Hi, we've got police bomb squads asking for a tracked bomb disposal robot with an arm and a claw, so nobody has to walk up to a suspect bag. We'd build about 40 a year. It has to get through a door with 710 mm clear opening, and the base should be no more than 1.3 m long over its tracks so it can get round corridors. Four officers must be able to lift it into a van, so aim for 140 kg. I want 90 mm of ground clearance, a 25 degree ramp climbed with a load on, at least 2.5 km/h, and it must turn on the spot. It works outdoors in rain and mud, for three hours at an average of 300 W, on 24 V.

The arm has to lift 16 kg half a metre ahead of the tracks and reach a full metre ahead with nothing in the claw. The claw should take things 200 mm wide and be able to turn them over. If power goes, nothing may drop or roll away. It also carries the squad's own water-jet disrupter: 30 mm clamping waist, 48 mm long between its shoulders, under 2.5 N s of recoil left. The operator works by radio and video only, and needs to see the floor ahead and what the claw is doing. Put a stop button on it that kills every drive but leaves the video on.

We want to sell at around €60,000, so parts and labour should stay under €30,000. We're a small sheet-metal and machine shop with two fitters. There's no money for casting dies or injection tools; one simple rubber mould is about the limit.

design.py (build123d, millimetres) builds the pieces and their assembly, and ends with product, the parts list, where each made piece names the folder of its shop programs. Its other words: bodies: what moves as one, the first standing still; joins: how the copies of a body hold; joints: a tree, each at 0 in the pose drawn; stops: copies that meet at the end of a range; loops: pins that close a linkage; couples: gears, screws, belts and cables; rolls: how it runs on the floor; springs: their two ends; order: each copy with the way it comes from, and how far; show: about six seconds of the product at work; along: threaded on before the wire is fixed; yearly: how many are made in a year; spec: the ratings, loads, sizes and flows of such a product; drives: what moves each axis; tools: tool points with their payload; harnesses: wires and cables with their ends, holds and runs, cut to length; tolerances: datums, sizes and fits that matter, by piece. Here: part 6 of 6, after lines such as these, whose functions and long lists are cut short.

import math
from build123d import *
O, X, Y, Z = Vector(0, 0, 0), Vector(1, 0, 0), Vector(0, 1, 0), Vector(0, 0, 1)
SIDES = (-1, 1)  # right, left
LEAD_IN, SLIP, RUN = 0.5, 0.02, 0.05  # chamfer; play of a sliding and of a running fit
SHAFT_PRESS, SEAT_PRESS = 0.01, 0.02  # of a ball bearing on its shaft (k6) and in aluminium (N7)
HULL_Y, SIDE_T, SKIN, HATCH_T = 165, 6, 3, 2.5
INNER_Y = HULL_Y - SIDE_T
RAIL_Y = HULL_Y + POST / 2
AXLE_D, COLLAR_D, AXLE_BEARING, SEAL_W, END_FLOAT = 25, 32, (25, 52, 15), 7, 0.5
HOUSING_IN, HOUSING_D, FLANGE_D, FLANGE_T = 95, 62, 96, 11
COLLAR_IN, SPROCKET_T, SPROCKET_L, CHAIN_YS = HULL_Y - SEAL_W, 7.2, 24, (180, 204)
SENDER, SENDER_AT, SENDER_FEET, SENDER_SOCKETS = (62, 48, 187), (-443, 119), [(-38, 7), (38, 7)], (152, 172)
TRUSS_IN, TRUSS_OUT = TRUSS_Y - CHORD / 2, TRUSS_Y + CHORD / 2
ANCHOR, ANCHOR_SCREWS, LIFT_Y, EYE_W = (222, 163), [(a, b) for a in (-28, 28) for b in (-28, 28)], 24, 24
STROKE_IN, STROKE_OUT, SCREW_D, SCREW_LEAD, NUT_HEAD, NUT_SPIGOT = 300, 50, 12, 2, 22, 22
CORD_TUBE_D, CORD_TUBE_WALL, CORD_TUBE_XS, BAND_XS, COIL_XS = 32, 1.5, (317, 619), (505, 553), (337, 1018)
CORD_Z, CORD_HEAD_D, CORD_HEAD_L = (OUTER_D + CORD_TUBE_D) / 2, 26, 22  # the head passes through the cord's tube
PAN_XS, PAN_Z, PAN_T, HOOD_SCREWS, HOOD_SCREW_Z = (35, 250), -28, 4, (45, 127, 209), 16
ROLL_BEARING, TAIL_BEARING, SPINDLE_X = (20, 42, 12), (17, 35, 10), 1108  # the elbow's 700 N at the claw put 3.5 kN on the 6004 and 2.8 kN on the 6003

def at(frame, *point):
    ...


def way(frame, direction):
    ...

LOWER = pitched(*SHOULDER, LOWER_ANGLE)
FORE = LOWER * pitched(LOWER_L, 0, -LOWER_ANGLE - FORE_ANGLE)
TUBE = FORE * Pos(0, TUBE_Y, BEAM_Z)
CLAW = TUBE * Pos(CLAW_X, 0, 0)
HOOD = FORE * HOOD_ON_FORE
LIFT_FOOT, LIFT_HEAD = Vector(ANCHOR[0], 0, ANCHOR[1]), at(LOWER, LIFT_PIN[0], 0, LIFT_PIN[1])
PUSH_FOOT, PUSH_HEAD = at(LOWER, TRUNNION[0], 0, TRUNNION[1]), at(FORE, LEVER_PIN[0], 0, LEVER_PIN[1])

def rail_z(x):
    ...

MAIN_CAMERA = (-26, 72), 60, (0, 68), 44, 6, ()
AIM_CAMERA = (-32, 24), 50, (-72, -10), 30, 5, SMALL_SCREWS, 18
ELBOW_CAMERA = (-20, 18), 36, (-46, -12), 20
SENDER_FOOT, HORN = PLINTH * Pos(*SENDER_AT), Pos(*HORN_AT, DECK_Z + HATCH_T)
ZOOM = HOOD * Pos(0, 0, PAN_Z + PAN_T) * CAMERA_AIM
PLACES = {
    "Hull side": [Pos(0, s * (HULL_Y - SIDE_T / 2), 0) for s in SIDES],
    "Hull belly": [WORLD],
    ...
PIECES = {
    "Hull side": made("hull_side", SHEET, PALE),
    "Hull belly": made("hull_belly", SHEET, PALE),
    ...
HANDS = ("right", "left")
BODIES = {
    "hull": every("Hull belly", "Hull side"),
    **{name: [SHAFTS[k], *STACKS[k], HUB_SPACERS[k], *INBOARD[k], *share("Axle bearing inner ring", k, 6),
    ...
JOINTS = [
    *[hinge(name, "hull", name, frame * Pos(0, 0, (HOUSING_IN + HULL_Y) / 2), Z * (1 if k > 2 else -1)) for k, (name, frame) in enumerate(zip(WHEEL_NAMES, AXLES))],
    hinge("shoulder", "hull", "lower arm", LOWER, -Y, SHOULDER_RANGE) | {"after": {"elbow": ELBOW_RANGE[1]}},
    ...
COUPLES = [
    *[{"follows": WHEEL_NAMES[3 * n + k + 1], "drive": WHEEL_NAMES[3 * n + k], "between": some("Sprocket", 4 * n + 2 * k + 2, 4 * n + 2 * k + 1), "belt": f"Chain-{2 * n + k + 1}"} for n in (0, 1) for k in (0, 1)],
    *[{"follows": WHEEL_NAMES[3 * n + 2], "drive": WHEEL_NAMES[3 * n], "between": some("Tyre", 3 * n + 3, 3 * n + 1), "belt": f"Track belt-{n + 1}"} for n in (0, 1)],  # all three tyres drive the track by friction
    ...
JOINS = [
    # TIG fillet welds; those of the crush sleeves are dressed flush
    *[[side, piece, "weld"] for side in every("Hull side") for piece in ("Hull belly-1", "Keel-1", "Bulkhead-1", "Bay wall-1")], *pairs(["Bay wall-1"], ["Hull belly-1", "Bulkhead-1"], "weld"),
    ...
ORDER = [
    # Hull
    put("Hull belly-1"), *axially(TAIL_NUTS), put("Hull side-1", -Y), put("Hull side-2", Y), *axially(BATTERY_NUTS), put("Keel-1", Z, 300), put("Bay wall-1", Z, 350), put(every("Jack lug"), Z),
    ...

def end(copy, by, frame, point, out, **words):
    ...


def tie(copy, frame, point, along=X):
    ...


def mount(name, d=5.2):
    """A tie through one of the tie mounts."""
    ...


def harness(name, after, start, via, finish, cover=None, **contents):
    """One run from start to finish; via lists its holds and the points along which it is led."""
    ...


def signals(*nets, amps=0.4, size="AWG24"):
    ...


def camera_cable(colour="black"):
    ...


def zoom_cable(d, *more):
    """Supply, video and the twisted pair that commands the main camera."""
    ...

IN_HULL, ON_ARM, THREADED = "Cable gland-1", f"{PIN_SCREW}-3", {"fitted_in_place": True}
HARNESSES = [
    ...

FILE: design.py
    harness("Elbow camera", ON_ARM, end("Video sender-1", "M8 3", SENDER_FOOT, (SENDER[0] / 2 + 5, -10, SENDER_SOCKETS[1]), X),
            [(-305, 112, 640), (-318, 92, 700), mount("elbow camera"), at(LOWER, 310, 70, 84), tie("Top chord-2", LOWER, (380, TRUSS_OUT + 3, 54)), tie("Top chord-2", LOWER, (470, TRUSS_OUT + 3, 34)), at(LOWER, 590, 88, 0)],
            end("Elbow camera-1", "lead", PLACES["Elbow camera"][0], (-10, ELBOW_CAMERA[1] / 2, -28), Y), cables=camera_cable()),
    harness("Aiming camera", ON_ARM, end("Video switch-1", "M8 3", PLACES["Video switch"][0], (11, -14, -39), -Z), [at(FORE, 275, -16, -110), at(FORE, 355, -18, -138), at(FORE, 408, -20, -60)],
            end("Aiming camera-1", "lead", PLACES["Aiming camera"][0], (AIM_CAMERA[0][1], -19, -17), X), "beige sleeve", cables=camera_cable("beige")),
    harness("Main camera", ON_ARM, end("Video switch-1", "M8 5", PLACES["Video switch"][0], (9, 33, -18), Y), [at(FORE, 240, 100, 70), mount("main camera"), at(HOOD, 335, 50, PAN_Z)],
            end("Main camera-1", "lead", ZOOM, (MAIN_CAMERA[0][1], 22, 7), X), cables=zoom_cable(4.5)),
    harness("Lamp", ON_ARM, end("Main camera-1", "JST XH 2", ZOOM, (-8, 0, MAIN_CAMERA[2][1]), Z, row=way(ZOOM, Y)), [at(HOOD, 230, 25, 78)], end("Lamp-1", "lead", PLACES["Lamp"][0], (0, 0, 0), -Z), "twisted", wires=signals("LAMP", "GND", amps=0.5)),
]

product = {
    "name": "Tracked bomb disposal robot",
    "yearly": 40,
    "pieces": PIECES,
    "bodies": BODIES,
    "joins": JOINS,
    "joints": JOINTS,
    "loops": [*[{"between": [f"{hand} lift rod", "lower arm"], "at": LIFT_HEAD + Y * s * LIFT_Y, "axis": Y} for hand, s in zip(HANDS, SIDES)],
              {"between": ["elbow rod", "forearm"], "at": PUSH_HEAD, "axis": Y}],
    "couples": COUPLES,
    "stops": [{"joint": "extension", "at": end, "between": ["Key screw, thread lock-1", "Outer tube-1"]} for end in (-STROKE_IN, STROKE_OUT)],
    # The coiled cord is the wrist's cable, not a working spring; it draws back into its tube as the extender runs in
    "springs": [{"copy": "Coiled cord-1", "from": ["forearm", at(TUBE, COIL_XS[0], 0, CORD_Z)], "to": ["extender", at(TUBE, COIL_XS[1], 0, CORD_Z)]}],
    "rolls": {"along": X, "wheels": [[f"{hand} drive", f"Tyre-{3 * k + 1}"] for k, hand in enumerate(HANDS)]},  # the tyres roll inside the tracks, whose cleats bear on the floor
    # The track drives and the claw roll have spring brakes; shoulder, elbow, extension and grip are held by self-locking screws and worms
    "drives": [
        *[{"joint": f"{hand} drive", "by": [f"Drive motor-{k + 1}", f"Drive motor output-{k + 1}"], "rated": 90, "peak": 160, "speed": 285, "brake": True} for k, hand in enumerate(HANDS)],
        {"joint": "shoulder", "by": ["Lift actuator-1", "Lift rod-1"], "rated": 640, "peak": 900, "speed": 4, "brake": True},  # the least over the range, from both actuators kept in step by their potentiometers
        {"joint": "elbow", "by": ["Elbow actuator-1", "Elbow rod-1"], "rated": 355, "peak": 460, "speed": 3, "brake": True},  # torque at the shortest lever; the speed runs from 2.6 to 8.6
        {"joint": "extension", "by": ["Extender gearbox-1", "Lead screw-1"], "rated": 1000, "peak": 1500, "speed": 20, "brake": True},
        {"joint": "claw roll", "by": ["Roll motor-1", "Roll motor shaft-1"], "rated": 8.5, "peak": 13, "speed": 48, "brake": True},
        {"joint": "grip", "by": ["Claw motor-1", "Claw motor shaft-1"], "rated": 52, "peak": 70, "speed": 13.5, "brake": True},  # both fingers together
    ],
    "tools": [{"on": "Claw head-1", "at": at(CLAW, 100, 0, 0), "payload_kg": 16}],  # the load hangs in the crook of the shut fingers
    "tolerances": {
        "Axle housing": {"general": "ISO 2768-mK", "datums": [[0, FLANGE_D / 2 - 5, INNER_Y], [0, HOUSING_D / 2, HULL_Y - SIDE_T / 2]],
                         "features": [{"at": [0, (AXLE_BEARING[1] - SEAT_PRESS) / 2, COLLAR_IN - 7], "size": [-0.019, 0.011], "ra": 0.8},  # 52 N7
                                      {"at": [0, (AXLE_BEARING[1] + SLIP) / 2, HOUSING_IN + 7], "size": [-0.01, 0.02], "ra": 0.8}]},  # 52 G7
        "Wrist housing": {"general": "ISO 2768-mK", "features": [{"at": [SPINDLE_X + 5, 0, (TAIL_BEARING[1] - SEAT_PRESS) / 2], "size": [-0.013, 0.012]}]},  # 35 N7
        "Wrist cover": {"general": "ISO 2768-mK", "features": [{"at": [6, 0, (ROLL_BEARING[1] - SEAT_PRESS) / 2], "size": [-0.013, 0.012]}]},  # 42 N7
    },
    "harnesses": HARNESSES,
    "order": ORDER,
    "show": [
        {"move": {"shoulder": 25, "elbow": 10, "extension": -250}, "seconds": 1.2},
        {"move": {"roll": 400}, "seconds": 1.2},
        {"move": {"shoulder": -8, "elbow": 8, "extension": 0, "claw roll": 90}, "seconds": 1.5},
        {"move": {"grip": 65}, "seconds": 0.8},
        {"move": {"shoulder": 35, "elbow": 25, "extension": -200, "claw roll": 180}, "seconds": 1.5},
        {"move": {"roll": 0}, "seconds": 1},
    ],
    "spec": {"grams": 140000, "volts": 24, "watts": 300, "run_hours": 3, "use": "vehicle, outdoor",
             "loads": [{"on": "Finger-2", "newtons": 160, "way": -Z}, {"on": "Rail-1", "newtons": 400, "way": Z, "at": (0, -RAIL_Y, rail_z(0))}]},  # the payload; one of four bearers
}
